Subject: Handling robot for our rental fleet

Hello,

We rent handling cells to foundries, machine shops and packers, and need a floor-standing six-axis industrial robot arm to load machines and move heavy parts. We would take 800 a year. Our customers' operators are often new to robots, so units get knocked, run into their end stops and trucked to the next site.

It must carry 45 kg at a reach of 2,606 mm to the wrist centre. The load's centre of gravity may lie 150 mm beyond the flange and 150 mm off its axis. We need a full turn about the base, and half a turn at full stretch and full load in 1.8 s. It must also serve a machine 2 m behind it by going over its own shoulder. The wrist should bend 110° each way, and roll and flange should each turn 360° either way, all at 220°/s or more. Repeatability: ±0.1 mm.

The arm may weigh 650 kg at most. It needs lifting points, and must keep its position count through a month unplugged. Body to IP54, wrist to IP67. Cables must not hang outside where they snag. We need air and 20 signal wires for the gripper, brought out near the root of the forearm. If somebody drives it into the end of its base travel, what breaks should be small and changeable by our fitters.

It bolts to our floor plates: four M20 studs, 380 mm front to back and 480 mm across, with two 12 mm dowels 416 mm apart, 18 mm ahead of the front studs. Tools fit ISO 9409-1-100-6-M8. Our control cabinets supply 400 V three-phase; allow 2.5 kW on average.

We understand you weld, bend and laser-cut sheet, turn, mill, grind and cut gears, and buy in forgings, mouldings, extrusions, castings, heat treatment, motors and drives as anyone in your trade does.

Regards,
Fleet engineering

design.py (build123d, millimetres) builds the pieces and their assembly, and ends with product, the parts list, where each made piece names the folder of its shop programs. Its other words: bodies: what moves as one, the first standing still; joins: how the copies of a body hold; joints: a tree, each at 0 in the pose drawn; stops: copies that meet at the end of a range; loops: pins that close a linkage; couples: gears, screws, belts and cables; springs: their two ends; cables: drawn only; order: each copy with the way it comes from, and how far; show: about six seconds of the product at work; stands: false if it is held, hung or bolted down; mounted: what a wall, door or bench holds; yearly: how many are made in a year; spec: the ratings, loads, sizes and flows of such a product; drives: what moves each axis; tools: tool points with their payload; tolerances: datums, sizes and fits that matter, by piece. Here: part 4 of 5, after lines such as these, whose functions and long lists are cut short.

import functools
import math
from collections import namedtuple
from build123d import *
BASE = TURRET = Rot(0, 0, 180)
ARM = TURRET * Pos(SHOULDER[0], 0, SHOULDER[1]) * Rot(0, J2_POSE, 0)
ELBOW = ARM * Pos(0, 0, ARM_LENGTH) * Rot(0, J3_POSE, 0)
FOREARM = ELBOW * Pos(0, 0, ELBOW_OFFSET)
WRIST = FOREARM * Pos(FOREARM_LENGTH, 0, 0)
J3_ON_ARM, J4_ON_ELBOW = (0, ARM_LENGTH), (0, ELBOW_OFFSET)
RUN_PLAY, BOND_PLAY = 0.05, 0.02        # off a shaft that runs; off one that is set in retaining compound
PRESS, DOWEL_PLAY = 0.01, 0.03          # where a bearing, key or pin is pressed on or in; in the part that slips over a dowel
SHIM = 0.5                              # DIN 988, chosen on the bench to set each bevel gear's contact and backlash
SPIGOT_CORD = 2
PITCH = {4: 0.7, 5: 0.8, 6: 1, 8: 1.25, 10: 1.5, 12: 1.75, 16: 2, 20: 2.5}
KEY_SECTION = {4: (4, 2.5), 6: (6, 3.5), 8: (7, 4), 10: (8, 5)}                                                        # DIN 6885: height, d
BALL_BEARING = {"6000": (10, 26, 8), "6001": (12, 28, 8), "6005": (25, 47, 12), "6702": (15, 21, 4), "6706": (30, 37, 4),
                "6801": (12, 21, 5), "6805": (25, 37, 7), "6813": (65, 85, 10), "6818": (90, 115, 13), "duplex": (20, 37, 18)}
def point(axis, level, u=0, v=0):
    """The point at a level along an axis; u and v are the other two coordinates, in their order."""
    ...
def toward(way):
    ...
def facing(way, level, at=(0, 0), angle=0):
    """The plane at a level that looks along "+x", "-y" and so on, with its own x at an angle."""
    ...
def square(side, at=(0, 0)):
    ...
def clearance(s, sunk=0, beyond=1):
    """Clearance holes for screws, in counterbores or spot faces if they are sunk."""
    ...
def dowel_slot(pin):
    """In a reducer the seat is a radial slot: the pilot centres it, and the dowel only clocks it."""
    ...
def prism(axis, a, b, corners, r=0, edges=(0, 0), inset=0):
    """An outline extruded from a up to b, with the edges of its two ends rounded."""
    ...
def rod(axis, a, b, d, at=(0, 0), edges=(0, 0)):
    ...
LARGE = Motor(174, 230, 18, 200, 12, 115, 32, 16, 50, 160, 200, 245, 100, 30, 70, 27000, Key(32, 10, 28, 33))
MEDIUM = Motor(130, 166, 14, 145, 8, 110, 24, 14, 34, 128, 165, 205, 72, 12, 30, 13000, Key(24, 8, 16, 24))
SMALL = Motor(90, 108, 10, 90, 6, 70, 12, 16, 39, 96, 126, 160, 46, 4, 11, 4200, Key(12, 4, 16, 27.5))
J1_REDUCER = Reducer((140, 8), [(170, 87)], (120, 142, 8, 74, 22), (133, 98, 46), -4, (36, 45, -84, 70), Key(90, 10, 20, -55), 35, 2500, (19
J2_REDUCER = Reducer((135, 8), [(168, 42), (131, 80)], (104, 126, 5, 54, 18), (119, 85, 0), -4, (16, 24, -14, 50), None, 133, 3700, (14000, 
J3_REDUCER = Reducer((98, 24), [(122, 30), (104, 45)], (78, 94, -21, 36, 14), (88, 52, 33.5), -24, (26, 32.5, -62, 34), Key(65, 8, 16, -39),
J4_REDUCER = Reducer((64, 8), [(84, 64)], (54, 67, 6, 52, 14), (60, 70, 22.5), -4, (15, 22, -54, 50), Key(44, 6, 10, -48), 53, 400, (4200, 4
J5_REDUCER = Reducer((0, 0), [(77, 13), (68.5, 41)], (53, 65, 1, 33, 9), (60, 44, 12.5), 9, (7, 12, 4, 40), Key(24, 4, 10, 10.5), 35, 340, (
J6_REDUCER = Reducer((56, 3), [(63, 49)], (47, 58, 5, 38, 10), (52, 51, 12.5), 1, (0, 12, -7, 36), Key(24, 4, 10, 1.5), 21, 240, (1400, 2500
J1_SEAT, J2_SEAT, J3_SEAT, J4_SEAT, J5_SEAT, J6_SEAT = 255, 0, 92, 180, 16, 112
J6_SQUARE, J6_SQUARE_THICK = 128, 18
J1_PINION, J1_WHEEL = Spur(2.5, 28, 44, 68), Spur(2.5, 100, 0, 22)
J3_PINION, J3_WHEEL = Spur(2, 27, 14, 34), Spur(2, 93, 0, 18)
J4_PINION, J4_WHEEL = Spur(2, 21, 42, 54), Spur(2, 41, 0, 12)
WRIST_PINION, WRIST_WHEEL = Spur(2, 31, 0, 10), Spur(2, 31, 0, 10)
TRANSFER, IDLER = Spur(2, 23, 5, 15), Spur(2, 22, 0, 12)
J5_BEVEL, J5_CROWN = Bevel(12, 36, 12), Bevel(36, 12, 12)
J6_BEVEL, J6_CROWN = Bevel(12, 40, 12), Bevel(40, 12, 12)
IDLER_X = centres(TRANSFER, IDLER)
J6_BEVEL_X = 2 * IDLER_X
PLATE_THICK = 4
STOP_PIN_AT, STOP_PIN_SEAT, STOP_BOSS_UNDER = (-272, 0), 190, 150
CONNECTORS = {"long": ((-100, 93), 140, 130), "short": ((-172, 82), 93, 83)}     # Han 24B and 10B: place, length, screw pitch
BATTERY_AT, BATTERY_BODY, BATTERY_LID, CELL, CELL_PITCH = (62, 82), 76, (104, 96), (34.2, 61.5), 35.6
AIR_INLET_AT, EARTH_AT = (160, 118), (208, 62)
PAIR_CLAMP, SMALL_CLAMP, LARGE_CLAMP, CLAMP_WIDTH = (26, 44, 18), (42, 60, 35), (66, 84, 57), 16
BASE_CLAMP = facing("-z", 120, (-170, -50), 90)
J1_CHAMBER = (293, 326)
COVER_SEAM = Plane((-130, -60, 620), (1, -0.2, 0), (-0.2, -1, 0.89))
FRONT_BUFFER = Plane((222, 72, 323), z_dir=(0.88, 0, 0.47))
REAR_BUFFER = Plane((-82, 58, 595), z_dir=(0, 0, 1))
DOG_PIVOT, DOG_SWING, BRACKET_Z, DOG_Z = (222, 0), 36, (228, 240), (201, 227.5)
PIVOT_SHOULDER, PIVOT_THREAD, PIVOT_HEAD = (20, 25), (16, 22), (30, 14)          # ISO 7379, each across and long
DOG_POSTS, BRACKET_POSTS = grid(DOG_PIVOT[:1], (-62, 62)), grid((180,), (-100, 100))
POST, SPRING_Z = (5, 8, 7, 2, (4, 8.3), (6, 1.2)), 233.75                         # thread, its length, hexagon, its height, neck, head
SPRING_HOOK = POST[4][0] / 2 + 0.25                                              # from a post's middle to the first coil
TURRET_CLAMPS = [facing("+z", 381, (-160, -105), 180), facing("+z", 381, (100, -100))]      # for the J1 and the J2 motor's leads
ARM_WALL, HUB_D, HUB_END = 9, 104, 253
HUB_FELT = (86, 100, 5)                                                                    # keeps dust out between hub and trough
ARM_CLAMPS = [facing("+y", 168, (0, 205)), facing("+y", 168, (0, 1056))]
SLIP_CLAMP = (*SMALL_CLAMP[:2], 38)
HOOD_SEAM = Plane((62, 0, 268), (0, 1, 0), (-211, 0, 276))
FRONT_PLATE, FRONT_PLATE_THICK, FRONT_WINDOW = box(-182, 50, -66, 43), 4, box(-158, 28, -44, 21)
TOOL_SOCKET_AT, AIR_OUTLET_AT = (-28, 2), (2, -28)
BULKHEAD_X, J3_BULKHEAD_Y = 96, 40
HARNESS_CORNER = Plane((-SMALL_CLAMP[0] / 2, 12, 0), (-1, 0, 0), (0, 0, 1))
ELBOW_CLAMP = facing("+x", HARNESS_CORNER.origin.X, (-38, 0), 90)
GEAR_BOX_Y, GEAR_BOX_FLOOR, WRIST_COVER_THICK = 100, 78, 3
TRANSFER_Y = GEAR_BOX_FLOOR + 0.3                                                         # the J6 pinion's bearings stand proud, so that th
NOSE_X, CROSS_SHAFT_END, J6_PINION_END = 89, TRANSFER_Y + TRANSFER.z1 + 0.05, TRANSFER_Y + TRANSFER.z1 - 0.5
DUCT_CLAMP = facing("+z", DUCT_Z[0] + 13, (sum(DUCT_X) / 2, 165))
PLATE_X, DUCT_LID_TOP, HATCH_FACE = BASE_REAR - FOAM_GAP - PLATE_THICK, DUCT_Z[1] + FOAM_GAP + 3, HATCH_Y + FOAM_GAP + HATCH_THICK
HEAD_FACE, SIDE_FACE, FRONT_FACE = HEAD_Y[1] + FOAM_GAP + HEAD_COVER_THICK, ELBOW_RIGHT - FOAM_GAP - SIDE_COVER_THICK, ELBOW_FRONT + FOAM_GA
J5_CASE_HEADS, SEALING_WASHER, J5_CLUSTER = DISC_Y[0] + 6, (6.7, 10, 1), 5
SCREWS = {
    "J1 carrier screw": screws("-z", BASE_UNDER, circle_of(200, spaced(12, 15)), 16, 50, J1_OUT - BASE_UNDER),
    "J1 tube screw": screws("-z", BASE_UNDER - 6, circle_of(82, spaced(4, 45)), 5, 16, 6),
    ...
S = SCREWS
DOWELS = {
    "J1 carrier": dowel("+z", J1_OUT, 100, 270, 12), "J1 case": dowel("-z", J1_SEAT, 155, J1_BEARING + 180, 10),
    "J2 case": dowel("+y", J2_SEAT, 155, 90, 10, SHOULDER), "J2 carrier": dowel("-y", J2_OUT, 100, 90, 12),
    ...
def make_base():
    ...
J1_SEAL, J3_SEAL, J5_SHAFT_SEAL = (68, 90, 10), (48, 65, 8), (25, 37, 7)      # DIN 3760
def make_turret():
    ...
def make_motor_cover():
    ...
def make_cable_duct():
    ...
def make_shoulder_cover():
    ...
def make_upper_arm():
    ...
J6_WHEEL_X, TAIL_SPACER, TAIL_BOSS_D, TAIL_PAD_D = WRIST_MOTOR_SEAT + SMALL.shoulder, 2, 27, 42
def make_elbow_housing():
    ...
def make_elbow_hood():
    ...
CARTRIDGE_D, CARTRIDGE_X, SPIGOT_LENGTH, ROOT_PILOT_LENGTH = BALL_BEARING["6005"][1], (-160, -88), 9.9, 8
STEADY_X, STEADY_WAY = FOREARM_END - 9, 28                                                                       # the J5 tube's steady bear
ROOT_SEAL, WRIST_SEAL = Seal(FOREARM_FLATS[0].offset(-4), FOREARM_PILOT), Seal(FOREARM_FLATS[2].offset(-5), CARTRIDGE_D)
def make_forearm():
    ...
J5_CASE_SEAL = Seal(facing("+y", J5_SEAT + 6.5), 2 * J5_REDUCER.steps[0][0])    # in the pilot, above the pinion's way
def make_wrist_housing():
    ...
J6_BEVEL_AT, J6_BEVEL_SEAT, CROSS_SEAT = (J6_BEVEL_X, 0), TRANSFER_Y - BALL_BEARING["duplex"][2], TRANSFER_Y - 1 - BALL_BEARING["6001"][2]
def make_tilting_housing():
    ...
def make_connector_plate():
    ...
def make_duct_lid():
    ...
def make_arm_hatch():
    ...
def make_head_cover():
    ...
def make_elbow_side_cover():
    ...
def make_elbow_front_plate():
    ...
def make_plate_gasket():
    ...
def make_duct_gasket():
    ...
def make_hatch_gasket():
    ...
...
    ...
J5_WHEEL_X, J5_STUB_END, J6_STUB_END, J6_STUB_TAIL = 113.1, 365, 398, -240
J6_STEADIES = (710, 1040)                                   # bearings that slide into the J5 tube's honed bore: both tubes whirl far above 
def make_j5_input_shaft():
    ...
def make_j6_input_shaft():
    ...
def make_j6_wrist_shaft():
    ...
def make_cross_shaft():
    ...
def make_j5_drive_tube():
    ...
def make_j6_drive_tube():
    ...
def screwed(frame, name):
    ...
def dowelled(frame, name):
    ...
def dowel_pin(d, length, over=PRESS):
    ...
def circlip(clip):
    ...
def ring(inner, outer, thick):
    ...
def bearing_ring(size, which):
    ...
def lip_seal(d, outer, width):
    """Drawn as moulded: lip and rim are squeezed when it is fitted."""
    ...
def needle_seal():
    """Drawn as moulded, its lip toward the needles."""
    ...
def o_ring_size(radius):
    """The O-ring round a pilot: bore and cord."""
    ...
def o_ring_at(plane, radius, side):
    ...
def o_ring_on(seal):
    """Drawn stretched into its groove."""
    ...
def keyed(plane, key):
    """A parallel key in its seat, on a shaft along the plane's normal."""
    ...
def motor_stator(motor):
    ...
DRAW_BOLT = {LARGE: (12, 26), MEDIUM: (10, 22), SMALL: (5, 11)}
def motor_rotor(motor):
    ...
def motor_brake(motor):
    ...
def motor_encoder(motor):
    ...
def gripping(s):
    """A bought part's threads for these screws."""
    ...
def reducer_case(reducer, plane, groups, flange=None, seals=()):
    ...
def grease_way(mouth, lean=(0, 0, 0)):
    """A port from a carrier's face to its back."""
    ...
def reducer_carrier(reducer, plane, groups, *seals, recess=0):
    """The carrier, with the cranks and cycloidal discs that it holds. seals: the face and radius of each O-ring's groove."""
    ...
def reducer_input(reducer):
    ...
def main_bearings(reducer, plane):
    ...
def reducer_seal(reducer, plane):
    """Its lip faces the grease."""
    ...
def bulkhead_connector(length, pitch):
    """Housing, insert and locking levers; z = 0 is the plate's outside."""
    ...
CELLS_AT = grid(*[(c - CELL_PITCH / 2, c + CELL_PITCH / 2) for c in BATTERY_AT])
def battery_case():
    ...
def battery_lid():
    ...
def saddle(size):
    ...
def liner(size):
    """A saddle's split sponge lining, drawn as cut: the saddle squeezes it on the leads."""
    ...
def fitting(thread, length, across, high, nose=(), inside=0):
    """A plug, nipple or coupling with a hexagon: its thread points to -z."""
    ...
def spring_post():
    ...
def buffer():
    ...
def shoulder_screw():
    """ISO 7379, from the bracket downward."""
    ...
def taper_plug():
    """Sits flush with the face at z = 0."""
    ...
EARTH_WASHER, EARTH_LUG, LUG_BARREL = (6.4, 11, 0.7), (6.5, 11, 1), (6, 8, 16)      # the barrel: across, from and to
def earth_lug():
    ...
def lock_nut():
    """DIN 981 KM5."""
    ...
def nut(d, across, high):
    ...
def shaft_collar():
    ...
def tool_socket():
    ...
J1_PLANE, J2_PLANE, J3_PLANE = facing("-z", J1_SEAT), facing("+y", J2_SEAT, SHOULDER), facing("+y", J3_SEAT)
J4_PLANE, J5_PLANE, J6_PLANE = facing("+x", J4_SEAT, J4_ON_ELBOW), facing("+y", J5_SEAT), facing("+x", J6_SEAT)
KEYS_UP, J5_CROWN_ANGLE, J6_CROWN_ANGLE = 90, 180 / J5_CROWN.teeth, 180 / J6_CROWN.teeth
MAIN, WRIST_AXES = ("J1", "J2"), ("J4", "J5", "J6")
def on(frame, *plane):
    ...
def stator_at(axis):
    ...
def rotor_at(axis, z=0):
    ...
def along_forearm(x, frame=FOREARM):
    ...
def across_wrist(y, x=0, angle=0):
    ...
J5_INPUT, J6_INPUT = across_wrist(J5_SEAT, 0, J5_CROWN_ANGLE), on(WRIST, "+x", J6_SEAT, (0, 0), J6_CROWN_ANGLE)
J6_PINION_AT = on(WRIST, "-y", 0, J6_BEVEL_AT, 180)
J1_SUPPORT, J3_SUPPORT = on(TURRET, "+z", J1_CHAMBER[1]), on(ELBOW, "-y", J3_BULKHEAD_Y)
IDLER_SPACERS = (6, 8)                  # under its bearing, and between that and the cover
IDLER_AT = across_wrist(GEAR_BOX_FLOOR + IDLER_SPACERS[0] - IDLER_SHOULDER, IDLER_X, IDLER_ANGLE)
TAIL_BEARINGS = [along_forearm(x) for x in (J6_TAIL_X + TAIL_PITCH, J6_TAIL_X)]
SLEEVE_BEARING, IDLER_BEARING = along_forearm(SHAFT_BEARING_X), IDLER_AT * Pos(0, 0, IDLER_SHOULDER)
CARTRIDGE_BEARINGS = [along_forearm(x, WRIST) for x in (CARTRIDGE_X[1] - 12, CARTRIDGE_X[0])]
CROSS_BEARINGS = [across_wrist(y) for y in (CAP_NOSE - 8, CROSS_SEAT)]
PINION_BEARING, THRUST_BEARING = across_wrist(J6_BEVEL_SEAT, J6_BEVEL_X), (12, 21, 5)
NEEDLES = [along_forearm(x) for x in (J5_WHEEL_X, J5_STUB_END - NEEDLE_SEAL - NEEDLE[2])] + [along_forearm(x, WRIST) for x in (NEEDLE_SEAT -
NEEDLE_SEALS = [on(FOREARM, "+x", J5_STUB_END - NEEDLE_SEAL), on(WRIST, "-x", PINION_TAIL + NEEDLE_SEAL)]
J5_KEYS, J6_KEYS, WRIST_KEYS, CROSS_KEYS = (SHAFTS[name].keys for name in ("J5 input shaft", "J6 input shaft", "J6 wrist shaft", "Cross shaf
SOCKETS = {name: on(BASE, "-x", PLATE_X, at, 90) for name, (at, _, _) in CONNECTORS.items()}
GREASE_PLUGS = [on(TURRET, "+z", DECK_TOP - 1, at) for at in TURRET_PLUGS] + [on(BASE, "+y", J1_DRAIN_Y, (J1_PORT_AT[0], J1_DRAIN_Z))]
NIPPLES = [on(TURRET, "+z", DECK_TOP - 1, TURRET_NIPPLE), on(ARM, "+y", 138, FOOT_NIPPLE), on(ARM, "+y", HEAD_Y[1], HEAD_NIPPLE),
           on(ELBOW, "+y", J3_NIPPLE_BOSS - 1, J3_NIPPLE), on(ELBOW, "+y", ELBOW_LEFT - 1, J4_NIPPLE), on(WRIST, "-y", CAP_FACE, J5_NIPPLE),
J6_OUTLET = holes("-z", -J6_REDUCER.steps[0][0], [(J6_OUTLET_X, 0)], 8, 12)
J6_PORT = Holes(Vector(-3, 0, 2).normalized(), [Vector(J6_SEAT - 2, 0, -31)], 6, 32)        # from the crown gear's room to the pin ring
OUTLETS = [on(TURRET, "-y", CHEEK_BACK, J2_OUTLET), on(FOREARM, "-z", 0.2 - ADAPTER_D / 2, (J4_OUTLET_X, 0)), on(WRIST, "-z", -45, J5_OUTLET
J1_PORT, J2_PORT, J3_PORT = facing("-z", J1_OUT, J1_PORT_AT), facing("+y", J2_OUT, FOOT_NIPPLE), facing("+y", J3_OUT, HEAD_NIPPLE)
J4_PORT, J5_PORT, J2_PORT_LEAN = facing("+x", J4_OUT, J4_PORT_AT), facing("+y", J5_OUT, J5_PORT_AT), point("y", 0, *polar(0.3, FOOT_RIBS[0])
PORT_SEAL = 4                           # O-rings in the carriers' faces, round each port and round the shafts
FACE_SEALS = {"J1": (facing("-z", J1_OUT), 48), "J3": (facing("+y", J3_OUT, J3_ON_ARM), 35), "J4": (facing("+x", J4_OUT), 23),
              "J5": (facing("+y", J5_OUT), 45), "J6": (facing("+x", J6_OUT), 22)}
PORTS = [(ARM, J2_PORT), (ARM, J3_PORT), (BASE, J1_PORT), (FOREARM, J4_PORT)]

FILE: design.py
SPRING_ENDS = [(point("z", SPRING_Z, *a), point("z", SPRING_Z, *b)) for a, b in zip(BRACKET_POSTS, DOG_POSTS)]
SPRINGS = [TURRET * Plane(a + (b - a).normalized() * SPRING_HOOK, z_dir=b - a).location for a, b in SPRING_ENDS]
POSTS = [on(TURRET, "-z", BRACKET_Z[1], at) for at in BRACKET_POSTS] + [on(TURRET, "+z", DOG_Z[1], at) for at in DOG_POSTS]
EARTH_STACK = [on(BASE, "+x", PLATE_X + PLATE_THICK + x, EARTH_AT, 180) for x in (0, EARTH_WASHER[2], EARTH_WASHER[2] + EARTH_LUG[2])]
AIR_PORTS = [on(BASE, "-x", PLATE_X, AIR_INLET_AT), on(ELBOW, "+x", FRONT_FACE, AIR_OUTLET_AT)]
J2_OUTPUT, J3_OUTPUT = facing("+y", J2_SEAT), facing("+y", J3_SEAT, J3_ON_ARM)          # the carriers, in the upper arm's frame
J2_CARRIER_HOLES = [gripping(S["J2 large screw"]), gripping(S["J2 small screw"]), dowel_slot(DOWELS["J2 carrier"]), grease_way(J2_PORT, J2_PORT_LEAN)]
J5_CARRIER_HOLES = [gripping(S["J5 carrier screw"]), gripping(S["J5 inner screw"]), dowel_slot(DOWELS["J5 carrier"]), grease_way(J5_PORT)]
J6_CASE_HOLES = [clearance(S["J6 case screw"], 14), dowel_slot(DOWELS["J6 case"]), J6_OUTLET]
BEVEL_SHIMS = [along_forearm(CARTRIDGE_X[1], WRIST), across_wrist(J5_CROWN_END), along_forearm(J6_BEVEL_X + J6_CROWN_END, WRIST)]
J4_OUTPUT, COLLAR_X = facing("+x", J4_SEAT), PINION_TAIL - 4.1

if __name__ == "__main__":
    assembly = Compound(children=[
        BASE * make_base(),  # Base-1
        BASE * make_connector_plate(),  # Connector plate-1
        BASE * make_plate_gasket(),  # Plate gasket-1
        *screwed(BASE, "Plate screw"),  # Plate screw
        SOCKETS["long"] * bulkhead_connector(*CONNECTORS["long"][1:]),  # Power connector-1
        SOCKETS["short"] * bulkhead_connector(*CONNECTORS["short"][1:]),  # Signal connector-1
        *screwed(BASE, "Connector screw"),  # Connector screw
        *screwed(BASE, "Earth screw"),  # Earth screw
        EARTH_STACK[0] * ring(*EARTH_WASHER),  # Earth washer-1
        EARTH_STACK[1] * earth_lug(),  # Earth lug-1
        EARTH_STACK[2] * nut(6, 10, 5.2),  # Earth nut-1
        BASE * battery_case(),  # Battery case-1
        *[on(BASE, "+x", PLATE_X - 3, at) * rod("z", 0, CELL[1], CELL[0]) for at in CELLS_AT],  # Encoder cell
        BASE * battery_lid(),  # Battery lid-1
        *screwed(BASE, "Battery screw"),  # Battery screw
        *[place * fitting(12, 12, 17, 7, (12, 16), 6) for place in AIR_PORTS],  # Air coupling
        *[place * Pos(0, 0, -PLATE_THICK - 6) * nut(12, 18, 6) for place in AIR_PORTS],  # Air coupling nut
        BASE * BASE_CLAMP.location * saddle(LARGE_CLAMP),  # Base clamp-1
        BASE * BASE_CLAMP.location * liner(LARGE_CLAMP),  # Base liner-1
        *screwed(BASE, "Base clamp screw"),  # Base clamp screw
        on(BASE, "+z", STOP_PIN_SEAT, STOP_PIN_AT) * ring(20.2, 30, 12),  # Stop bush-1
        *screwed(BASE, "Stop pin"),  # Stop pin
        *[place * fitting(10, 12, 14, 6) for place in GREASE_PLUGS],  # Grease plug
        *[place * fitting(8, 6, 9, 4, (6.5, 8)) for place in NIPPLES],  # Grease nipple
        *[place * taper_plug() for place in OUTLETS],  # Grease outlet
        *[frame * o_ring_at(port, PORT_SEAL, -1) for frame, port in PORTS],  # Port O-ring

        TURRET * reducer_case(J1_REDUCER, J1_PLANE, [clearance(S["J1 case screw"], 14, 9), dowel_slot(DOWELS["J1 case"])]),  # J1 reducer case-1
        dowelled(TURRET, "J1 case"),  # J1 case dowel-1
        BASE * reducer_carrier(J1_REDUCER, J1_PLANE, [gripping(S["J1 carrier screw"]), dowel_slot(DOWELS["J1 carrier"]), grease_way(J1_PORT)], FACE_SEALS["J1"], (J1_PORT, PORT_SEAL)),  # J1 reducer carrier-1
        dowelled(BASE, "J1 carrier"),  # J1 carrier dowel-1
        BASE * o_ring_at(*FACE_SEALS["J1"], -1),  # J1 carrier O-ring-1
        TURRET * J1_PLANE.location * reducer_input(J1_REDUCER),  # J1 reducer input-1
        *[TURRET * bearing for bearing in main_bearings(J1_REDUCER, J1_PLANE)],  # J1 main bearing
        TURRET * reducer_seal(J1_REDUCER, J1_PLANE),  # J1 output seal-1
        TURRET * o_ring_at(J1_PLANE, J1_REDUCER.spigot[0], 1),  # J1 case O-ring-1
        *screwed(TURRET, "J1 case screw"),  # J1 case screw
        *screwed(BASE, "J1 carrier screw"),  # J1 carrier screw
        BASE * make_j1_guard_tube(),  # J1 guard tube-1
        BASE * o_ring_on(J1_TUBE_SEAL),  # J1 tube O-ring-1
        *screwed(BASE, "J1 tube screw"),  # J1 tube screw
        on(TURRET, "-z", J1_SEAT - J1_REDUCER.key.z + J1_WHEEL.z1 / 2) * make_j1_centre_gear(),  # J1 centre gear-1
        TURRET * keyed(J1_PLANE, J1_REDUCER.key),  # J1 gear key-1
        J1_SUPPORT * bearing_ring("6818", "inner"),  # J1 bearing inner ring-1
        J1_SUPPORT * bearing_ring("6818", "outer"),  # J1 bearing outer ring-1
        on(TURRET, "-z", J1_CHAMBER[1] + 14 + J1_SEAL[2]) * lip_seal(*J1_SEAL),  # J1 tube seal-1
        TURRET * make_turret(),  # Turret-1
        *[stator_at(axis) * motor_stator(LARGE) for axis in MAIN],  # Main motor stator
        *[rotor_at(axis) * motor_rotor(LARGE) for axis in MAIN],  # Main motor rotor
        *[stator_at(axis) * motor_brake(LARGE) for axis in MAIN],  # Main motor brake
        *[stator_at(axis) * motor_encoder(LARGE) for axis in MAIN],  # Main motor encoder
        *[stator_at(axis) * o_ring_at(Plane.XY, LARGE.pilot / 2, -1) for axis in MAIN],  # Main motor O-ring
        *[rotor_at(axis) * keyed(Plane.XY, LARGE.key) for axis in MAIN],  # Main motor key
        *screwed(TURRET, "J1 motor screw"),  # J1 motor screw
        *screwed(TURRET, "J2 motor screw"),  # J2 motor screw
        rotor_at("J1") * make_j1_pinion(),  # J1 pinion-1
        rotor_at("J1", LARGE.tip + 0.2) * ring(13.5, 44, 4),  # J1 draw washer-1
        *screwed(TURRET, "J1 draw bolt"),  # J1 draw bolt
        TURRET * make_stop_bracket(),  # Stop bracket-1
        *screwed(TURRET, "Bracket screw"),  # Bracket screw
        TURRET * make_stop_dog(),  # Stop dog-1
        *[place * spring_post() for place in POSTS],  # Spring post
        *[place * make_dog_spring() for place in SPRINGS],  # Dog spring
        on(TURRET, "-z", BRACKET_Z[0], DOG_PIVOT) * shoulder_screw(),  # Dog pivot-1
        *[TURRET * plane.location * buffer() for plane in (FRONT_BUFFER, REAR_BUFFER)],  # J2 buffer
        TURRET * COVER_SEAM.location * make_motor_cover(),  # Motor cover-1
        TURRET * COVER_SEAM.location * make_motor_gasket(),  # Motor gasket-1
        *screwed(TURRET, "Motor cover screw"),  # Motor cover screw
        *[TURRET * plane.location * saddle(PAIR_CLAMP) for plane in TURRET_CLAMPS],  # Turret clamp
        *[TURRET * plane.location * liner(PAIR_CLAMP) for plane in TURRET_CLAMPS],  # Turret liner
        *screwed(TURRET, "Turret clamp screw"),  # Turret clamp screw

        TURRET * reducer_case(J2_REDUCER, J2_PLANE, [clearance(S["J2 case screw"], 17, 9), dowel_slot(DOWELS["J2 case"])]),  # J2 reducer case-1
        dowelled(TURRET, "J2 case"),  # J2 case dowel-1
        ARM * reducer_carrier(J2_REDUCER, J2_OUTPUT, J2_CARRIER_HOLES, (J2_PORT, PORT_SEAL)),  # J2 reducer carrier-1
        dowelled(ARM, "J2 carrier"),  # J2 carrier dowel-1
        TURRET * J2_PLANE.location * reducer_input(J2_REDUCER),  # J2 reducer input-1
        *[TURRET * bearing for bearing in main_bearings(J2_REDUCER, J2_PLANE)],  # J2 main bearing
        TURRET * reducer_seal(J2_REDUCER, J2_PLANE),  # J2 output seal-1
        TURRET * o_ring_at(J2_PLANE, J2_REDUCER.spigot[0], 1),  # J2 case O-ring-1
        *screwed(TURRET, "J2 case screw"),  # J2 case screw

        ARM * make_upper_arm(),  # Upper arm-1
        on(ARM, "+y", HUB_END) * ring(*HUB_FELT),  # Hub felt-1
        *screwed(ARM, "J2 large screw"),  # J2 large screw
        *screwed(ARM, "J2 small screw"),  # J2 small screw
        ARM * ARM_CLAMPS[0].location * saddle(SMALL_CLAMP),  # Arm clamp-1
        ARM * ARM_CLAMPS[0].location * liner(SMALL_CLAMP),  # Arm liner-1
        ARM * ARM_CLAMPS[1].location * saddle(SLIP_CLAMP),  # Slip clamp-1
        ARM * ARM_CLAMPS[1].location * liner(SLIP_CLAMP),  # Slip liner-1
        *screwed(ARM, "Arm clamp screw"),  # Arm clamp screw
        ARM * make_arm_hatch(),  # Arm hatch-1
        ARM * make_hatch_gasket(),  # Hatch gasket-1
        *screwed(ARM, "Hatch screw"),  # Hatch screw
        ARM * make_head_cover(),  # Head cover-1
        ARM * make_head_gasket(),  # Head gasket-1
        *screwed(ARM, "Head cover screw"),  # Head cover screw
        TURRET * make_cable_duct(),  # Cable duct-1
        *screwed(TURRET, "Duct screw"),  # Duct screw
        TURRET * DUCT_CLAMP.location * saddle(SMALL_CLAMP),  # Duct clamp-1
        TURRET * DUCT_CLAMP.location * liner(SMALL_CLAMP),  # Duct liner-1
        *screwed(TURRET, "Duct clamp screw"),  # Duct clamp screw
        TURRET * make_duct_lid(),  # Duct lid-1
        TURRET * make_duct_gasket(),  # Duct gasket-1
        *screwed(TURRET, "Duct lid screw"),  # Duct lid screw
        TURRET * make_shoulder_cover(),  # Shoulder cover-1
        TURRET * make_shoulder_gasket(),  # Shoulder gasket-1
        *screwed(TURRET, "Shoulder cover screw"),  # Shoulder cover screw

        ELBOW * reducer_case(J3_REDUCER, J3_PLANE, [clearance(S["J3 case screw"], 0, 9), dowel_slot(DOWELS["J3 case"])]),  # J3 reducer case-1
        dowelled(ELBOW, "J3 case"),  # J3 case dowel-1
        ARM * reducer_carrier(J3_REDUCER, J3_OUTPUT, [gripping(S["J3 carrier screw"]), dowel_slot(DOWELS["J3 carrier"]), grease_way(J3_PORT)], FACE_SEALS["J3"], (J3_PORT, PORT_SEAL)),  # J3 reducer carrier-1
        dowelled(ARM, "J3 carrier"),  # J3 carrier dowel-1
        ARM * o_ring_at(*FACE_SEALS["J3"], -1),  # J3 carrier O-ring-1
        ELBOW * J3_PLANE.location * reducer_input(J3_REDUCER),  # J3 reducer input-1
        *[ELBOW * bearing for bearing in main_bearings(J3_REDUCER, J3_PLANE)],  # J3 main bearing
        ELBOW * reducer_seal(J3_REDUCER, J3_PLANE),  # J3 output seal-1
        ELBOW * o_ring_at(J3_PLANE, J3_REDUCER.spigot[0], 1),  # J3 case O-ring-1
        *screwed(ELBOW, "J3 case screw"),  # J3 case screw
        *screwed(ARM, "J3 carrier screw"),  # J3 carrier screw
        ARM * make_j3_guard_tube(),  # J3 guard tube-1
        ARM * o_ring_on(J3_TUBE_SEAL),  # J3 tube O-ring-1
        *screwed(ARM, "J3 tube screw"),  # J3 tube screw
        on(ELBOW, "+y", J3_SEAT + J3_REDUCER.key.z - J3_WHEEL.z1 / 2) * make_j3_centre_gear(),  # J3 centre gear-1
        ELBOW * keyed(J3_PLANE, J3_REDUCER.key),  # J3 gear key-1
        J3_SUPPORT * bearing_ring("6813", "inner"),  # J3 bearing inner ring-1
        J3_SUPPORT * bearing_ring("6813", "outer"),  # J3 bearing outer ring-1
        on(ELBOW, "+y", J3_BULKHEAD_Y - 11 - J3_SEAL[2]) * lip_seal(*J3_SEAL),  # J3 tube seal-1
        ELBOW * make_elbow_housing(),  # Elbow housing-1
        stator_at("J3") * motor_stator(MEDIUM),  # Elbow motor stator-1
        rotor_at("J3") * motor_rotor(MEDIUM),  # Elbow motor rotor-1
        stator_at("J3") * motor_brake(MEDIUM),  # Elbow motor brake-1
        stator_at("J3") * motor_encoder(MEDIUM),  # Elbow motor encoder-1
        stator_at("J3") * o_ring_at(Plane.XY, MEDIUM.pilot / 2, -1),  # Elbow motor O-ring-1
        rotor_at("J3") * keyed(Plane.XY, MEDIUM.key),  # Elbow motor key-1
        *screwed(ELBOW, "J3 motor screw"),  # J3 motor screw
        rotor_at("J3") * make_j3_pinion(),  # J3 pinion-1
        rotor_at("J3", MEDIUM.tip + 0.2) * ring(10.5, 30, 2.5),  # J3 draw washer-1
        *screwed(ELBOW, "J3 draw bolt"),  # J3 draw bolt
        ELBOW * HARNESS_CORNER.location * make_harness_angle(),  # Harness angle-1
        *screwed(ELBOW, "Harness angle screw"),  # Harness angle screw
        ELBOW * ELBOW_CLAMP.location * saddle(SMALL_CLAMP),  # Elbow clamp-1
        ELBOW * ELBOW_CLAMP.location * liner(SMALL_CLAMP),  # Elbow liner-1
        *screwed(ELBOW, "Elbow clamp screw"),  # Elbow clamp screw
        ELBOW * HOOD_SEAM.location * make_elbow_hood(),  # Elbow hood-1
        ELBOW * HOOD_SEAM.location * make_hood_gasket(),  # Hood gasket-1
        *screwed(ELBOW, "Hood screw"),  # Hood screw
        ELBOW * make_elbow_side_cover(),  # Elbow side cover-1
        ELBOW * make_side_gasket(),  # Side gasket-1
        *screwed(ELBOW, "Side cover screw"),  # Side cover screw
        ELBOW * make_elbow_front_plate(),  # Elbow front plate-1
        ELBOW * make_front_gasket(),  # Front gasket-1
        *screwed(ELBOW, "Front plate screw"),  # Front plate screw
        on(ELBOW, "+x", FRONT_FACE, TOOL_SOCKET_AT) * tool_socket(),  # Tool socket-1
        on(ELBOW, "-x", FRONT_FACE - FRONT_PLATE_THICK, TOOL_SOCKET_AT) * nut(24, 30, 5),  # Tool socket nut-1

        *[stator_at(axis) * motor_stator(SMALL) for axis in WRIST_AXES],  # Wrist motor stator
        *[rotor_at(axis) * motor_rotor(SMALL) for axis in WRIST_AXES],  # Wrist motor rotor
        *[stator_at(axis) * motor_brake(SMALL) for axis in WRIST_AXES],  # Wrist motor brake
        *[stator_at(axis) * motor_encoder(SMALL) for axis in WRIST_AXES],  # Wrist motor encoder
        *[stator_at(axis) * o_ring_at(Plane.XY, SMALL.pilot / 2, -1) for axis in WRIST_AXES],  # Wrist motor O-ring
        *[rotor_at(axis) * keyed(Plane.XY, SMALL.key) for axis in WRIST_AXES],  # Wrist motor key
        *[rotor_at(axis, SMALL.tip + 0.2) * ring(5.3, 15, 1.2) for axis in WRIST_AXES],  # Wrist draw washer
        *screwed(ELBOW, "J4 draw bolt"),  # J4 draw bolt
        *screwed(ELBOW, "J5 draw bolt"),  # J5 draw bolt
        *screwed(ELBOW, "J6 draw bolt"),  # J6 draw bolt
        *screwed(ELBOW, "J4 motor screw"),  # J4 motor screw
        *screwed(ELBOW, "J5 motor screw"),  # J5 motor screw
        *screwed(ELBOW, "J6 motor screw"),  # J6 motor screw
        rotor_at("J4") * make_j4_pinion(),  # J4 pinion-1
        rotor_at("J5", SMALL.tip + 0.2) * Rot(180, 0, 0) * make_wrist_pinion(),  # Wrist pinion-1
        rotor_at("J6", SMALL.shoulder) * make_wrist_pinion(),  # Wrist pinion-2
        on(ELBOW, "+x", J4_SEAT + J4_REDUCER.key.z - J4_WHEEL.z1 / 2, J4_ON_ELBOW) * make_j4_wheel(),  # J4 wheel-1
        ELBOW * keyed(J4_PLANE, J4_REDUCER.key),  # J4 gear key-1
        ELBOW * reducer_case(J4_REDUCER, J4_PLANE, [clearance(S["J4 case screw"], 32, 9), dowel_slot(DOWELS["J4 case"])]),  # J4 reducer case-1
        dowelled(ELBOW, "J4 case"),  # J4 case dowel-1
        FOREARM * reducer_carrier(J4_REDUCER, J4_OUTPUT, [gripping(S["Adapter screw"]), dowel_slot(DOWELS["J4 carrier"]), grease_way(J4_PORT)], FACE_SEALS["J4"], (J4_PORT, PORT_SEAL)),  # J4 reducer carrier-1
        dowelled(FOREARM, "J4 carrier"),  # J4 carrier dowel-1
        FOREARM * o_ring_at(*FACE_SEALS["J4"], -1),  # J4 carrier O-ring-1
        ELBOW * J4_PLANE.location * reducer_input(J4_REDUCER),  # J4 reducer input-1
        *[ELBOW * bearing for bearing in main_bearings(J4_REDUCER, J4_PLANE)],  # J4 main bearing
        ELBOW * reducer_seal(J4_REDUCER, J4_PLANE),  # J4 output seal-1
        ELBOW * o_ring_at(J4_PLANE, J4_REDUCER.spigot[0], 1),  # J4 case O-ring-1
        *screwed(ELBOW, "J4 case screw"),  # J4 case screw
        FOREARM * make_forearm_adapter(),  # Forearm adapter-1
        *screwed(FOREARM, "Adapter screw"),  # Adapter screw
        dowelled(FOREARM, "Root"),  # Root dowel-1
        on(FOREARM, "-x", ADAPTER_FLOOR) * lip_seal(*J5_SHAFT_SEAL),  # Sleeve seal-1
        along_forearm(0) * circlip(SLEEVE_CLIP),  # Sleeve circlip-1
        SLEEVE_BEARING * bearing_ring("6805", "inner"),  # Sleeve bearing inner ring-1
        SLEEVE_BEARING * bearing_ring("6805", "outer"),  # Sleeve bearing outer ring-1
        *[place * bearing_ring("6801", "inner") for place in TAIL_BEARINGS],  # Tail bearing inner ring
        *[place * bearing_ring("6801", "outer") for place in TAIL_BEARINGS],  # Tail bearing outer ring
        TAIL_BEARINGS[0] * Pos(0, 0, -TAIL_SPACER) * ring(SHAFT_D + 0.1, 18, TAIL_SPACER),  # Tail spacer-1
        along_forearm(J6_WHEEL_X - SHIM) * ring(SHAFT_D + 0.1, 18, SHIM),  # Tail shim-1
        FOREARM * make_forearm(),  # Forearm-1
        FOREARM * o_ring_on(ROOT_SEAL),  # Root O-ring-1
        FOREARM * o_ring_on(WRIST_SEAL),  # Wrist O-ring-1
        *screwed(FOREARM, "Forearm screw"),  # Forearm screw
        along_forearm(J5_WHEEL_X) * make_j5_wheel(),  # J5 wheel-1
        along_forearm(0) * make_j5_input_shaft(),  # J5 input shaft-1
        along_forearm(0) * make_j5_drive_tube(),  # J5 drive tube-1
        along_forearm(J6_WHEEL_X) * make_j6_wheel(),  # J6 wheel-1
        along_forearm(0) * make_j6_input_shaft(),  # J6 input shaft-1
        along_forearm(0) * make_j6_drive_tube(),  # J6 drive tube-1
        along_forearm(STEADY_X) * bearing_ring("6706", "inner"),  # J5 steady inner ring-1
        along_forearm(STEADY_X) * bearing_ring("6706", "outer"),  # J5 steady outer ring-1
        *[along_forearm(x) * bearing_ring("6702", "inner") for x in J6_STEADIES],  # J6 steady inner ring
        *[along_forearm(x) * bearing_ring("6702", "outer") for x in J6_STEADIES],  # J6 steady outer ring
        *[place * ring(*NEEDLE_FITTED, NEEDLE[2]) for place in NEEDLES],  # Needle bearing
        *[place * needle_seal() for place in NEEDLE_SEALS],  # Needle seal
        along_forearm(0) * keyed(Plane.XY, J5_KEYS[0]),  # Short key-1
        along_forearm(0) * keyed(Plane.XY, J6_KEYS[0]),  # Short key-2
        along_forearm(0, WRIST) * keyed(Plane.XY, WRIST_KEYS[0]),  # Short key-3
        across_wrist(0) * keyed(Plane.XY, CROSS_KEYS[0]),  # Short key-4

        WRIST * make_wrist_housing(),  # Wrist housing-1
        dowelled(WRIST, "Wrist"),  # Wrist dowel-1
        *screwed(FOREARM, "Wrist screw"),  # Wrist screw
        along_forearm(0, WRIST) * make_j5_bevel_pinion(),  # J5 bevel pinion-1
        *[place * bearing_ring("6005", "inner") for place in CARTRIDGE_BEARINGS],  # Cartridge inner ring
        *[place * bearing_ring("6005", "outer") for place in CARTRIDGE_BEARINGS],  # Cartridge outer ring
        along_forearm(CARTRIDGE_X[0] + 12, WRIST) * make_inner_spacer(),  # Inner spacer-1
        along_forearm(CARTRIDGE_X[0] + 12, WRIST) * make_outer_spacer(),  # Outer spacer-1
        on(WRIST, "-x", CARTRIDGE_X[0]) * lock_nut(),  # Cartridge nut-1
        along_forearm(0, WRIST) * make_j6_wrist_shaft(),  # J6 wrist shaft-1
        along_forearm(0, WRIST) * make_mitre_gear(),  # Mitre gear-1
        on(WRIST, "-x", CAP_NOSE) * ring(THRUST_BEARING[0] + 2 * PRESS, *THRUST_BEARING[1:]),  # Thrust bearing-1
        *[place * ring(SHAFT_D + 0.1, 18, SHIM) for place in (along_forearm(CAP_NOSE, WRIST), across_wrist(CAP_NOSE))],  # Mitre shim
        *[place * ring(SLEEVE_D + 0.1, 35, SHIM) for place in BEVEL_SHIMS],  # Bevel shim
        across_wrist(J6_BEVEL_SEAT - SHIM, J6_BEVEL_X) * ring(20.1, 28, SHIM),  # Pinion shim-1
        along_forearm(J6_WHEEL_X + WRIST_WHEEL.z1) * ring(SHAFT_D + 0.1, 18, 3),  # Thrust washer-1
        across_wrist(TRANSFER_Y - 1) * ring(SHAFT_D + 0.1, 18, 1),  # Transfer shim-1
        across_wrist(CROSS_SHAFT_END) * ring(5.3, 15, 1.2),  # Cross shaft washer-1
        *screwed(WRIST, "Cross shaft screw"),  # Cross shaft screw
        along_forearm(COLLAR_X - 4, WRIST) * shaft_collar(),  # Shaft collar-1
        on(WRIST, "+z", SHAFT_D / 2 + 4, (COLLAR_X, 0)) * rod("z", -4, 0, 4),  # Collar screw-1
        across_wrist(0) * make_mitre_gear(),  # Mitre gear-2
        across_wrist(0) * make_cross_shaft(),  # Cross shaft-1
        *[place * bearing_ring("6001", "inner") for place in CROSS_BEARINGS],  # Cross bearing inner ring
        *[place * bearing_ring("6001", "outer") for place in CROSS_BEARINGS],  # Cross bearing outer ring
        WRIST * make_wrist_cap(),  # Wrist cap-1
        WRIST * o_ring_on(CAP_SEAL),  # Cap O-ring-1
        *screwed(WRIST, "Cap screw"),  # Cap screw
        on(WRIST, "-y", 0, (0, 0), J5_CROWN_ANGLE) * make_j5_crown_gear(),  # J5 crown gear-1
        *[place * keyed(Plane.XY, key) for place, key in ((J5_INPUT, J5_REDUCER.key), (J6_INPUT, J6_REDUCER.key))],  # Crown key
        WRIST * reducer_case(J5_REDUCER, J5_PLANE, [gripping(S["J5 case screw"]), dowel_slot(DOWELS["J5 case"])], seals=[J5_CASE_SEAL]),  # J5 reducer case-1
        dowelled(WRIST, "J5 case"),  # J5 case dowel-1
        WRIST * o_ring_on(J5_CASE_SEAL),  # J5 case O-ring-1
        WRIST * reducer_seal(J5_REDUCER, J5_PLANE),  # J5 output seal-1
        WRIST * reducer_carrier(J5_REDUCER, J5_PLANE, J5_CARRIER_HOLES, FACE_SEALS["J5"]),  # J5 reducer carrier-1
        dowelled(WRIST, "J5 carrier"),  # J5 carrier dowel-1
        WRIST * o_ring_at(*FACE_SEALS["J5"], -1),  # J5 carrier O-ring-1
        J5_INPUT * reducer_input(J5_REDUCER),  # J5 reducer input-1
        *[WRIST * bearing for bearing in main_bearings(J5_REDUCER, J5_PLANE)],  # J5 main bearing
        *screwed(WRIST, "J5 case screw"),  # J5 case screw
        *[on(WRIST, "+y", spot.Y, (spot.X, spot.Z)) * ring(*SEALING_WASHER) for spot in S["J5 case screw"].spots],  # Sealing washer
        WRIST * make_tilting_housing(),  # Tilting housing-1
        *screwed(WRIST, "J5 carrier screw"),  # J5 carrier screw
        *screwed(WRIST, "J5 inner screw"),  # J5 inner screw
        across_wrist(TRANSFER_Y) * make_transfer_gear(),  # Transfer gear-1
        across_wrist(TRANSFER_Y, J6_BEVEL_X, 180) * make_transfer_gear(),  # Transfer gear-2
        IDLER_AT * make_idler_gear(),  # Idler gear-1
        IDLER_AT * circlip(IDLER_CLIP),  # Idler circlip-1
        across_wrist(GEAR_BOX_FLOOR, IDLER_X) * ring(10.1, 14, IDLER_SPACERS[0]),  # Lower idler spacer-1
        IDLER_AT * Pos(0, 0, IDLER_CLIP.z) * ring(10.1, 14, IDLER_SPACERS[1]),  # Upper idler spacer-1
        across_wrist(GEAR_BOX_FLOOR - 12, IDLER_X) * dowel_pin(10, 32, -BOND_PLAY),  # Idler pin-1
        IDLER_BEARING * bearing_ring("6000", "inner"),  # Idler inner ring-1
        IDLER_BEARING * bearing_ring("6000", "outer"),  # Idler outer ring-1
        J6_PINION_AT * make_j6_bevel_pinion(),  # J6 bevel pinion-1
        PINION_BEARING * bearing_ring("duplex", "inner"),  # Pinion bearing inner ring-1
        PINION_BEARING * bearing_ring("duplex", "outer"),  # Pinion bearing outer ring-1
        across_wrist(TRANSFER_Y + TRANSFER.z1, J6_BEVEL_X) * ring(5.3, 15, 1.2),  # J6 pinion washer-1
        *screwed(WRIST, "J6 pinion screw"),  # J6 pinion screw
        *[on(WRIST, "+y", TRANSFER_Y, (spot.X, spot.Z)) * ring(4.3, 12, 1) for spot in S["Keeper screw"].spots],  # Keeper washer
        *screwed(WRIST, "Keeper screw"),  # Keeper screw
        WRIST * make_wrist_gasket(),  # Wrist gasket-1
        WRIST * make_wrist_cover(),  # Wrist cover-1
        *screwed(WRIST, "Wrist cover screw"),  # Wrist cover screw
        on(WRIST, "-x", J6_BEVEL_X, (0, 0), J6_CROWN_ANGLE) * make_j6_crown_gear(),  # J6 crown gear-1
        WRIST * reducer_case(J6_REDUCER, J6_PLANE, J6_CASE_HOLES, prism("x", J6_SEAT, J6_SEAT + J6_SQUARE_THICK, square(J6_SQUARE), 12)),  # J6 reducer case-1
        dowelled(WRIST, "J6 case"),  # J6 case dowel-1
        WRIST * reducer_carrier(J6_REDUCER, J6_PLANE, [gripping(S["Flange screw"]), dowel_slot(DOWELS["J6 carrier"]), J6_PORT], FACE_SEALS["J6"], recess=TOOL_SPIGOT),  # J6 reducer carrier-1
        dowelled(WRIST, "J6 carrier"),  # J6 carrier dowel-1
        WRIST * o_ring_at(*FACE_SEALS["J6"], -1),  # J6 carrier O-ring-1
        J6_INPUT * reducer_input(J6_REDUCER),  # J6 reducer input-1
        *[WRIST * bearing for bearing in main_bearings(J6_REDUCER, J6_PLANE)],  # J6 main bearing
        WRIST * reducer_seal(J6_REDUCER, J6_PLANE),  # J6 output seal-1
        WRIST * o_ring_at(J6_PLANE, J6_REDUCER.spigot[0], 1),  # J6 case O-ring-1
        *screwed(WRIST, "J6 case screw"),  # J6 case screw
        WRIST * make_tool_flange(),  # Tool flange-1
        *screwed(WRIST, "Flange screw"),  # Flange screw
    ])


# ---------------------------------------------------------------- the product
REDUCERS = {"J1": J1_REDUCER, "J2": J2_REDUCER, "J3": J3_REDUCER, "J4": J4_REDUCER, "J5": J5_REDUCER, "J6": J6_REDUCER}
MOTORS = {"J1": ("Main", 1), "J2": ("Main", 2), "J3": ("Elbow", 1), "J4": ("Wrist", 1), "J5": ("Wrist", 2), "J6": ("Wrist", 3)}
FIRST_STAGE = {"J1": J1_WHEEL.teeth / J1_PINION.teeth, "J2": 1, "J3": J3_WHEEL.teeth / J3_PINION.teeth, "J4": J4_WHEEL.teeth / J4_PINION.teeth,
               "J5": J5_CROWN.teeth / J5_BEVEL.teeth, "J6": J6_CROWN.teeth / J6_BEVEL.teeth}
COUNTS = {"Encoder cell": 4, "J2 buffer": 2, "Turret clamp": 2, "Turret liner": 2, "Dog spring": 2, "Keeper washer": 3, "Sealing washer": 10,
          "Tail bearing inner ring": 2, "Tail bearing outer ring": 2,
          **{f"{axis} main bearing": 2 for axis in REDUCERS}, **{name: len(s.spots) for name, s in SCREWS.items()}}


def copies(*names):
    """A name with its number is one copy; without, all of them."""
    return [copy for name in names for copy in ([name] if name[-1].isdigit() else [f"{name}-{k + 1}" for k in range(COUNTS.get(name, 1))])]


def motor_parts(axis, *parts):
    size, number = MOTORS[axis]
    return [f"{size} motor {part}-{number}" for part in parts or ("stator", "rotor", "brake", "encoder")]


def reducer_body(axis):
    return copies(f"{axis} reducer case", f"{axis} main bearing", f"{axis} output seal")


def rings(name, number=1):
    return [f"{name} {which} ring-{number}" for which in ("inner", "outer")]


def lined(name, number=1):
    return [f"{name} {part}-{number}" for part in ("clamp", "liner")]


def place(frame, *at):
    return [round(c, 6) for c in (frame * Pos(*at)).position]


def heading(frame, way):
    way = toward(way) if isinstance(way, str) else Vector(way).normalized()
    return [round(c, 9) for c in (frame * Pos(way)).position - frame.position]


def made(material, finish, *names):
    return {name: {"folder": name.lower().replace(" ", "_"), "material": material, "finish": finish} for name in names}


def bought(what, finish="steel", **more):
    return {"bought": what, "finish": finish, **more}


def thread(male, d, z0, z1, pitch=0):
    return {"male": male, "d": d, "pitch": pitch or PITCH[d], "from": [0, 0, z0], "to": [0, 0, z1]}


def tapped_for(*names):
    groups = [gripping(SCREWS[name]) for name in names]
    return [{"male": False, "d": g.d, "pitch": PITCH[g.d], "from": list(spot), "to": list(spot - g.way * g.depth)} for g in groups for spot in g.spots]


BRAKE_TORQUE = {"Main": 35, "Elbow": 12, "Wrist": 3}


def motor_pieces(size, motor):
    unit = f"AC servo motor {motor.side} mm flange, {motor.rated} N m, 400 V, with 90 V brake of {BRAKE_TORQUE[size]} N m and absolute encoder"
    shares = {"stator": (0.58, "black paint"), "rotor": (0.22, "steel"), "brake": (0.17, "black paint"), "encoder": (0.03, "red plastic")}
    pieces = {f"{size} motor {part}": bought(unit, finish, grams=round(share * motor.grams)) for part, (share, finish) in shares.items()}
    bolt, deep = DRAW_BOLT[motor]
    pieces[f"{size} motor rotor"]["threads"] = [thread(False, bolt, motor.tip, motor.tip - deep)]
    return {**pieces, f"{size} motor O-ring": o_ring_piece(motor.pilot / 2), f"{size} motor key": key_piece(motor.key)}


def reducer_pieces(axis, *carrier_screws):
    reducer = REDUCERS[axis]
    unit = f"{'hollow ' * (axis not in ('J2', 'J6'))}cycloidal reducer {2 * reducer.steps[0][0]} mm, {reducer.ratio}:1, {reducer.rated} N m, with main bearings and seal"
    parts = ("reducer case", "reducer carrier", "reducer input", "main bearing")
    pieces = {f"{axis} {part}": bought(unit, "black paint" if "case" in part else "blackened steel", grams=grams) for part, grams in zip(parts, reducer.grams)}
    pieces[f"{axis} reducer carrier"]["threads"] = tapped_for(*carrier_screws)
    return {**pieces, f"{axis} output seal": bought(unit, "black rubber", material="rubber FKM"),
            f"{axis} case O-ring": o_ring_piece(reducer.spigot[0]) if reducer.spigot[0] else spigot_seal_piece(J5_CASE_SEAL)}


def o_ring_piece(radius):
    return bought("ORING %dx%d" % o_ring_size(radius), "black rubber", material="rubber NBR")


def spigot_seal_piece(seal):
    return bought(f"ORING {seal.d - 2 * SPIGOT_CORD}x{SPIGOT_CORD}", "black rubber", material="rubber NBR")


def key_piece(key):
    return bought(f"parallel key DIN 6885 A {key.w}x{KEY_SECTION[key.w][0]}x{key.length}", material="steel C45")


def seal_piece(size):
    return bought("shaft seal DIN 3760 A %dx%dx%d" % size, "black rubber", material="rubber NBR")


def bearing_pieces(name, size):
    kinds = {**{size: f"sealed ball bearing {size}-2RS" for size in ("6005", "6702", "6706")}, "6813": "ball bearing 6813 C3", "6818": "ball bearing 6818 C3",
             "duplex": "matched back-to-back set of angular contact bearings"}
    what = "%s, %dx%dx%d" % (kinds[size], *BALL_BEARING[size]) if size in kinds else f"BEARING {size}"
    return {f"{name} {which} ring": bought(what, material="bearing steel 100Cr6") for which in ("inner", "outer")}


DRY_SCREWS = ("Battery screw", "Earth screw")       # no thread lock on ABS, or in the earth's path
CLAMP_SIZES = {"Base": LARGE_CLAMP, "Turret": PAIR_CLAMP, "Duct": SMALL_CLAMP, "Arm": SMALL_CLAMP, "Elbow": SMALL_CLAMP}
CLAMP_KINDS = {**{name: f"saddle clamp {size[0]} mm with sponge lining" for name, size in CLAMP_SIZES.items()},
               "Slip": f"saddle clamp {SLIP_CLAMP[0]} mm with PTFE-faced sponge lining, bore {SLIP_CLAMP[2]} mm"}
YELLOW, GREY = "#f7cd08 paint", "#3a3d34 paint"
PIECES = {
    **made("cast iron", GREY, "Base"),

    **made("ductile iron", YELLOW, "Turret", "Upper arm", "Stop bracket", "Stop dog"),
    # The last four carry load, and the foundry heat treats them to T6
    **made("aluminium A356", YELLOW, "Motor cover", "Cable duct", "Shoulder cover", "Elbow hood", "Elbow housing", "Forearm", "Wrist housing", "Tilting housing"),
    **made("mild steel S235", GREY, "Connector plate"),
    **made("aluminium 5052-H32", YELLOW, "Duct lid", "Arm hatch", "Head cover", "Elbow side cover", "Elbow front plate", "Wrist cover"),
    **made("spring steel", "blackened steel", "Dog spring"),
    **made("aluminium 6063-T6", "aluminium", "Harness angle"),
    **made("aluminium 6061-T6", YELLOW, "Forearm adapter", "Wrist cap"),
    **made("steel C45", "blackened steel", "Tool flange"),
    **made("steel C45", "steel", "J1 guard tube", "J3 guard tube", "Inner spacer", "Outer spacer", "J5 drive tube", "J6 drive tube"),
    **made("alloy steel 42CrMo4", "steel", "J5 input shaft", "J6 input shaft", "J6 wrist shaft", "Cross shaft"),
    **made("case-hardening steel 16MnCr5", "steel", *GEARS),
    **made("rubber NBR", "black rubber", "Wrist gasket"),
    **made("foam", "black foam", *[f"{name} gasket" for name in ("Plate", "Motor", "Duct", "Shoulder", "Hatch", "Head", "Hood", "Side", "Front")]),
    **{f"{name} dowel": bought(f"ISO2338 {pin.d}x{2 * pin.d}") for name, pin in DOWELS.items()},
    **{name: bought(f"{s.kind} M{s.d}x{s.length}" + ", thread lock" * (name not in DRY_SCREWS), "blackened steel") for name, s in SCREWS.items()},
    **motor_pieces("Main", LARGE), **motor_pieces("Elbow", MEDIUM), **motor_pieces("Wrist", SMALL),
    **reducer_pieces("J1", "J1 carrier screw"), **reducer_pieces("J2", "J2 large screw", "J2 small screw"), **reducer_pieces("J3", "J3 carrier screw"),
    **reducer_pieces("J4", "Adapter screw"), **reducer_pieces("J5", "J5 carrier screw", "J5 inner screw"), **reducer_pieces("J6", "Flange screw"),
    **bearing_pieces("J1 bearing", "6818"), **bearing_pieces("J3 bearing", "6813"), **bearing_pieces("Sleeve bearing", "6805"), **bearing_pieces("Tail bearing", "6801"),
    **bearing_pieces("Cartridge", "6005"), **bearing_pieces("Cross bearing", "6001"), **bearing_pieces("Idler", "6000"), **bearing_pieces("Pinion bearing", "duplex"),
    **bearing_pieces("J5 steady", "6706"), **bearing_pieces("J6 steady", "6702"),
    "Thrust bearing": bought("thrust ball bearing F12-21M, %dx%dx%d" % THRUST_BEARING, material="bearing steel 100Cr6"),
    **{f"{name} shim": bought(f"shim ring DIN 988 {size}") for name, size in (("Mitre", f"12x18x{SHIM}"), ("Tail", f"12x18x{SHIM}"), ("Bevel", f"25x35x{SHIM}"), ("Pinion", f"20x28x{SHIM}"), ("Transfer", "12x18x1"))},
    **{f"{name} circlip": bought(f"circlip DIN 472 {clip.bore}x{clip.thick}", "blackened steel", material="spring steel", flexible=True) for name, clip in (("Sleeve", SLEEVE_CLIP), ("Idler", IDLER_CLIP))},
    **{f"{name} idler spacer": bought(f"spacer bush 10x14x{length}") for name, length in zip(("Lower", "Upper"), IDLER_SPACERS)},
    "Tail spacer": bought(f"shim ring DIN 988 12x18x{TAIL_SPACER}"),
    "Sealing washer": bought("bonded sealing washer %gx%gx%g" % SEALING_WASHER, "zinc steel"), "Keeper washer": bought("washer ISO 7093 4.3x12x1"),
    "Spring post": bought(f"grooved spring anchor M{POST[0]}, thread lock", "blackened steel", threads=[thread(True, POST[0], 0, -POST[1])]),
    "Needle bearing": bought("drawn cup needle bearing HK1210, %dx%dx%d" % NEEDLE, material="bearing steel 100Cr6"),
    "J1 tube seal": seal_piece(J1_SEAL), "J3 tube seal": seal_piece(J3_SEAL), "Sleeve seal": seal_piece(J5_SHAFT_SEAL),
    "Needle seal": bought("shaft sealing ring G %dx%dx%d" % (*NEEDLE[:2], NEEDLE_SEAL), "black rubber", material="rubber NBR"),
    "Hub felt": bought("self-adhesive felt ring %dx%dx%d" % HUB_FELT, "dark grey felt", material="felt"),
    "Port O-ring": o_ring_piece(PORT_SEAL), **{f"{axis} carrier O-ring": o_ring_piece(radius) for axis, (_, radius) in FACE_SEALS.items()},
    **{f"{name} O-ring": spigot_seal_piece(seal) for name, seal in (("J1 tube", J1_TUBE_SEAL), ("J3 tube", J3_TUBE_SEAL), ("Root", ROOT_SEAL), ("Wrist", WRIST_SEAL), ("Cap", CAP_SEAL))},
    **{f"{axis} gear key": key_piece(REDUCERS[axis].key) for axis in ("J1", "J3", "J4")},
    "Crown key": key_piece(J5_REDUCER.key), "Short key": key_piece(SMALL_KEY),
    "Air coupling nut": bought("ISO4035 M12"), "J1 draw washer": bought("washer DIN 440 13.5x44x4"), "J3 draw washer": bought("washer ISO 7093 10.5x30x2.5"),
    **{name: bought("washer ISO 7093 5.3x15x1.2") for name in ("Wrist draw washer", "J6 pinion washer", "Cross shaft washer")},
    "Thrust washer": bought("thrust washer 12x18x3", "bronze", material="sintered bronze"), "Collar screw": bought("ISO4026 M4x4, thread lock"),
    "Shaft collar": bought("set collar 12x20x8", threads=[{"male": False, "d": 4, "pitch": PITCH[4], "from": [10, 0, 4], "to": [6, 0, 4]}]),
    "Cartridge nut": bought("lock nut DIN 981 KM5, thread lock", threads=[thread(False, NUT_THREAD[0], 0, 7, NUT_THREAD[1])]), "Idler pin": bought("ISO2338 10x32"),
    "Stop bush": bought("spacer bush 20x30x12", "blackened steel"),
    "Dog pivot": bought("shoulder screw ISO 7379 %dx%d, thread lock" % PIVOT_SHOULDER, "blackened steel", threads=[thread(True, PIVOT_THREAD[0], 0, -PIVOT_THREAD[1])]),
    "J2 buffer": bought("rubber buffer 60x25 with M12 stud", "black rubber", material="rubber NR", grams=130, threads=[thread(True, 12, 0, -15)]),
    "Grease plug": bought("hexagon screw plug M10, with sealant", "zinc steel", threads=[thread(True, 10, 0, -12)]),
    "Grease outlet": bought("taper screw plug M8 with socket, with sealant", "blackened steel", threads=[thread(True, 8, 0, -8)]),
    "Grease nipple": bought("grease nipple DIN 71412 M8", "zinc steel", threads=[thread(True, 8, 0, -6)]),
    "Air coupling": bought("bulkhead air coupling M12 for 8 mm hose", "nickel", material="brass C360", threads=[thread(True, 12, 0, -12)]),
    "Power connector": bought("bulkhead connector size 24B, 500 V, modules of 6 poles 70 A, 4 poles 40 A and 20 poles 16 A, keyed", "grey paint", grams=520),
    "Signal connector": bought("bulkhead connector size 10B, three modules of 25 poles, 50 V 4 A, keyed", "grey paint", grams=310),
    "Tool socket": bought("panel socket M24, 24 poles, 24 V 2 A, keyed", "nickel", grams=70, threads=[thread(True, 24, 0, -22, 1.5)]),
    "Tool socket nut": bought("lock nut M24x1.5", "nickel", material="brass C360", threads=[thread(False, 24, 0, 5, 1.5)]),
    "Earth washer": bought("toothed washer DIN 6798 A %gx%gx%g" % EARTH_WASHER, "zinc steel"), "Earth nut": bought("ISO4032 M6", "zinc steel"),
    "Earth lug": bought("ring cable lug DIN 46234 for M6, 6 mm2", "nickel", material="copper"),
    "Battery case": bought("panel battery case for 4 D cells, 6 V, with resettable fuse 0.5 A", "black plastic", material="ABS", grams=140),
    "Battery lid": bought("lid of the panel battery case", "black plastic", material="ABS", grams=60),
    "Encoder cell": bought("alkaline cell LR20 1.5 V", "nickel", grams=140),
    **{f"{name} {part}": bought(kind, finish, material=material) for name, kind in CLAMP_KINDS.items()
       for part, finish, material in (("clamp", "zinc steel", "galvanised steel DX51D"), ("liner", "black foam", "foam"))},
}
PIECES["J5 reducer case"]["threads"] = tapped_for("J5 case screw")
PIECES["J6 reducer case"]["threads"] = [{"male": False, "d": 8, "pitch": PITCH[8], "from": list(spot), "to": list(spot - J6_OUTLET.way * 10)} for spot in J6_OUTLET.spots]
PIECES["J5 bevel pinion"]["threads"] = [thread(True, NUT_THREAD[0], NUT_THREAD[2], NUT_THREAD[3] - 1, NUT_THREAD[1])]


def stator_parts(*axes):
    return [copy for axis in axes for copy in motor_parts(axis, "stator", "brake", "encoder", "O-ring") + copies(f"{axis} motor screw")]


BODIES = {
    "base": ["Base-1"],
    "turret": copies("Turret", "J1 case O-ring", "J1 case screw", "J1 bearing outer ring", "J1 tube seal", "Stop bracket", "Bracket screw", "Dog pivot", "J2 buffer", "Motor cover",
                     "Motor cover screw", "J2 case O-ring", "J2 case screw", "Cable duct", "Duct screw", "Duct clamp", "Duct clamp screw", "Duct lid", "Duct lid screw",
                     "Shoulder cover", "Shoulder cover screw", "Grease plug-1", "Grease plug-2", "Grease nipple-1", "Grease outlet-1", "J1 case dowel", "J2 case dowel", "Spring post-1", "Spring post-2", "Dog spring",
                     "Turret clamp", "Turret liner", "Turret clamp screw", "Duct liner", "Motor gasket", "Duct gasket", "Shoulder gasket") + reducer_body("J1") + reducer_body("J2") + stator_parts(*MAIN),
    "upper arm": copies("Upper arm", "J2 reducer carrier", "J2 large screw", "J2 small screw", "Arm clamp", "Arm clamp screw", "Arm hatch", "Hatch screw", "Head cover", "Head cover screw",
                        "J3 reducer carrier", "J3 carrier screw", "J3 guard tube", "J3 tube O-ring", "J3 tube screw", "Grease nipple-2", "Grease nipple-3", "Port O-ring-1", "Port O-ring-2", "Hub felt",
                        "J2 carrier dowel", "J3 carrier dowel", "J3 carrier O-ring", "Arm liner", "Slip clamp", "Slip liner", "Hatch gasket", "Head gasket"),
    "elbow": copies("Elbow housing", "J3 case O-ring", "J3 case screw", "J3 bearing outer ring", "J3 tube seal", "Elbow hood", "Hood screw", "Elbow side cover", "Side cover screw",
                    "Elbow front plate", "Front plate screw", "Tool socket", "Tool socket nut", "Air coupling-2", "Air coupling nut-2", "J4 case O-ring", "J4 case screw", "Tail bearing outer ring",
                    "Grease nipple-4", "Grease nipple-5", "J3 case dowel", "J4 case dowel", "Harness angle", "Harness angle screw", "Elbow clamp", "Elbow liner", "Elbow clamp screw",
                    "Hood gasket", "Side gasket", "Front gasket") + reducer_body("J3") + reducer_body("J4") + stator_parts("J3", *WRIST_AXES),
    "forearm": copies("Forearm", "J4 reducer carrier", "Forearm adapter", "Adapter screw", "Sleeve seal", "Sleeve bearing outer ring", "Forearm screw", "Wrist housing", "Wrist screw",
                      "Cartridge outer ring-1", "Cartridge outer ring-2", "Outer spacer", "Cross bearing outer ring-1", "Wrist cap", "Cap screw", "Grease nipple-6", "J5 case screw",
                      "J4 carrier O-ring", "Root O-ring", "Wrist O-ring", "Cap O-ring", "Grease outlet-2", "Port O-ring-4", "Sleeve circlip", "J5 steady outer ring", "J5 case O-ring", "Sealing washer",
                      "J4 carrier dowel", "Root dowel", "Wrist dowel", "J5 case dowel") + reducer_body("J5"),
    "hand": copies("Tilting housing", "J5 reducer carrier", "J5 carrier screw", "Cross bearing outer ring-2", "Idler pin", "Idler inner ring", "Pinion bearing outer ring-1",
                   "Keeper washer", "Keeper screw", "J5 carrier O-ring", "Wrist gasket", "Wrist cover", "Wrist cover screw", "J6 case O-ring", "J6 case screw", "J5 inner screw",
                   "J5 carrier dowel", "J6 case dowel", "Lower idler spacer", "Upper idler spacer", "Grease nipple-7", "Grease outlet-3", "Grease outlet-4") + reducer_body("J6"),
    "flange": copies("Tool flange", "J6 reducer carrier", "Flange screw", "J6 carrier dowel", "J6 carrier O-ring"),
    "dog": copies("Stop dog", "Spring post-3", "Spring post-4"),
    "J1 input": copies("J1 reducer input", "J1 centre gear", "J1 gear key", "J1 bearing inner ring"),
    "J1 rotor": motor_parts("J1", "rotor", "key") + copies("J1 pinion", "J1 draw washer", "J1 draw bolt"),
    "J2 rotor": motor_parts("J2", "rotor", "key") + copies("J2 reducer input"),
    "J3 input": copies("J3 reducer input", "J3 centre gear", "J3 gear key", "J3 bearing inner ring"),
    "J3 rotor": motor_parts("J3", "rotor", "key") + copies("J3 pinion", "J3 draw washer", "J3 draw bolt"),
    "J4 input": copies("J4 reducer input", "J4 wheel", "J4 gear key"),
    "J4 rotor": motor_parts("J4", "rotor", "key") + copies("J4 pinion", "Wrist draw washer-1", "J4 draw bolt"),
    "J5 input": copies("J5 reducer input", "J5 crown gear", "Crown key-1", "Bevel shim-2"),
    "J5 shaft": copies("J5 bevel pinion", "J5 drive tube", "Bevel shim-1", "Cartridge inner ring-1", "Cartridge inner ring-2", "Inner spacer", "Cartridge nut", "Needle bearing-3", "Needle bearing-4",
                       "Needle bearing-5", "Needle seal-2", "J5 steady inner ring", "J6 steady outer ring-1", "J6 steady outer ring-2"),
    "J5 wheel": copies("J5 input shaft", "J5 wheel", "Short key-1", "Sleeve bearing inner ring", "Needle bearing-1", "Needle bearing-2", "Needle seal-1"),
    "J5 rotor": motor_parts("J5", "rotor", "key") + copies("Wrist pinion-1", "Wrist draw washer-2", "J5 draw bolt"),
    "J6 input": copies("J6 reducer input", "J6 crown gear", "Crown key-2", "Bevel shim-3"),
    "J6 pinion": copies("J6 bevel pinion", "Transfer gear-2", "Pinion shim", "Pinion bearing inner ring-1", "J6 pinion washer", "J6 pinion screw"),
    "idler": copies("Idler gear", "Idler outer ring", "Idler circlip"),
    "transfer": copies("Transfer gear-1"),
    "cross shaft": copies("Cross shaft", "Mitre gear-2", "Short key-4", "Mitre shim-2", "Cross bearing inner ring-1", "Cross bearing inner ring-2", "Transfer shim", "Cross shaft washer", "Cross shaft screw"),
    "J6 shaft": copies("J6 wrist shaft", "J6 drive tube", "Mitre gear-1", "Short key-3", "Mitre shim-1", "Thrust bearing", "Shaft collar", "Collar screw", "J6 steady inner ring-1", "J6 steady inner ring-2"),
    "J6 wheel": copies("J6 input shaft", "J6 wheel", "Short key-2", "Tail bearing inner ring", "Tail shim", "Tail spacer", "Thrust washer"),
    "J6 rotor": motor_parts("J6", "rotor", "key") + copies("Wrist pinion-2", "Wrist draw washer-3", "J6 draw bolt"),
}
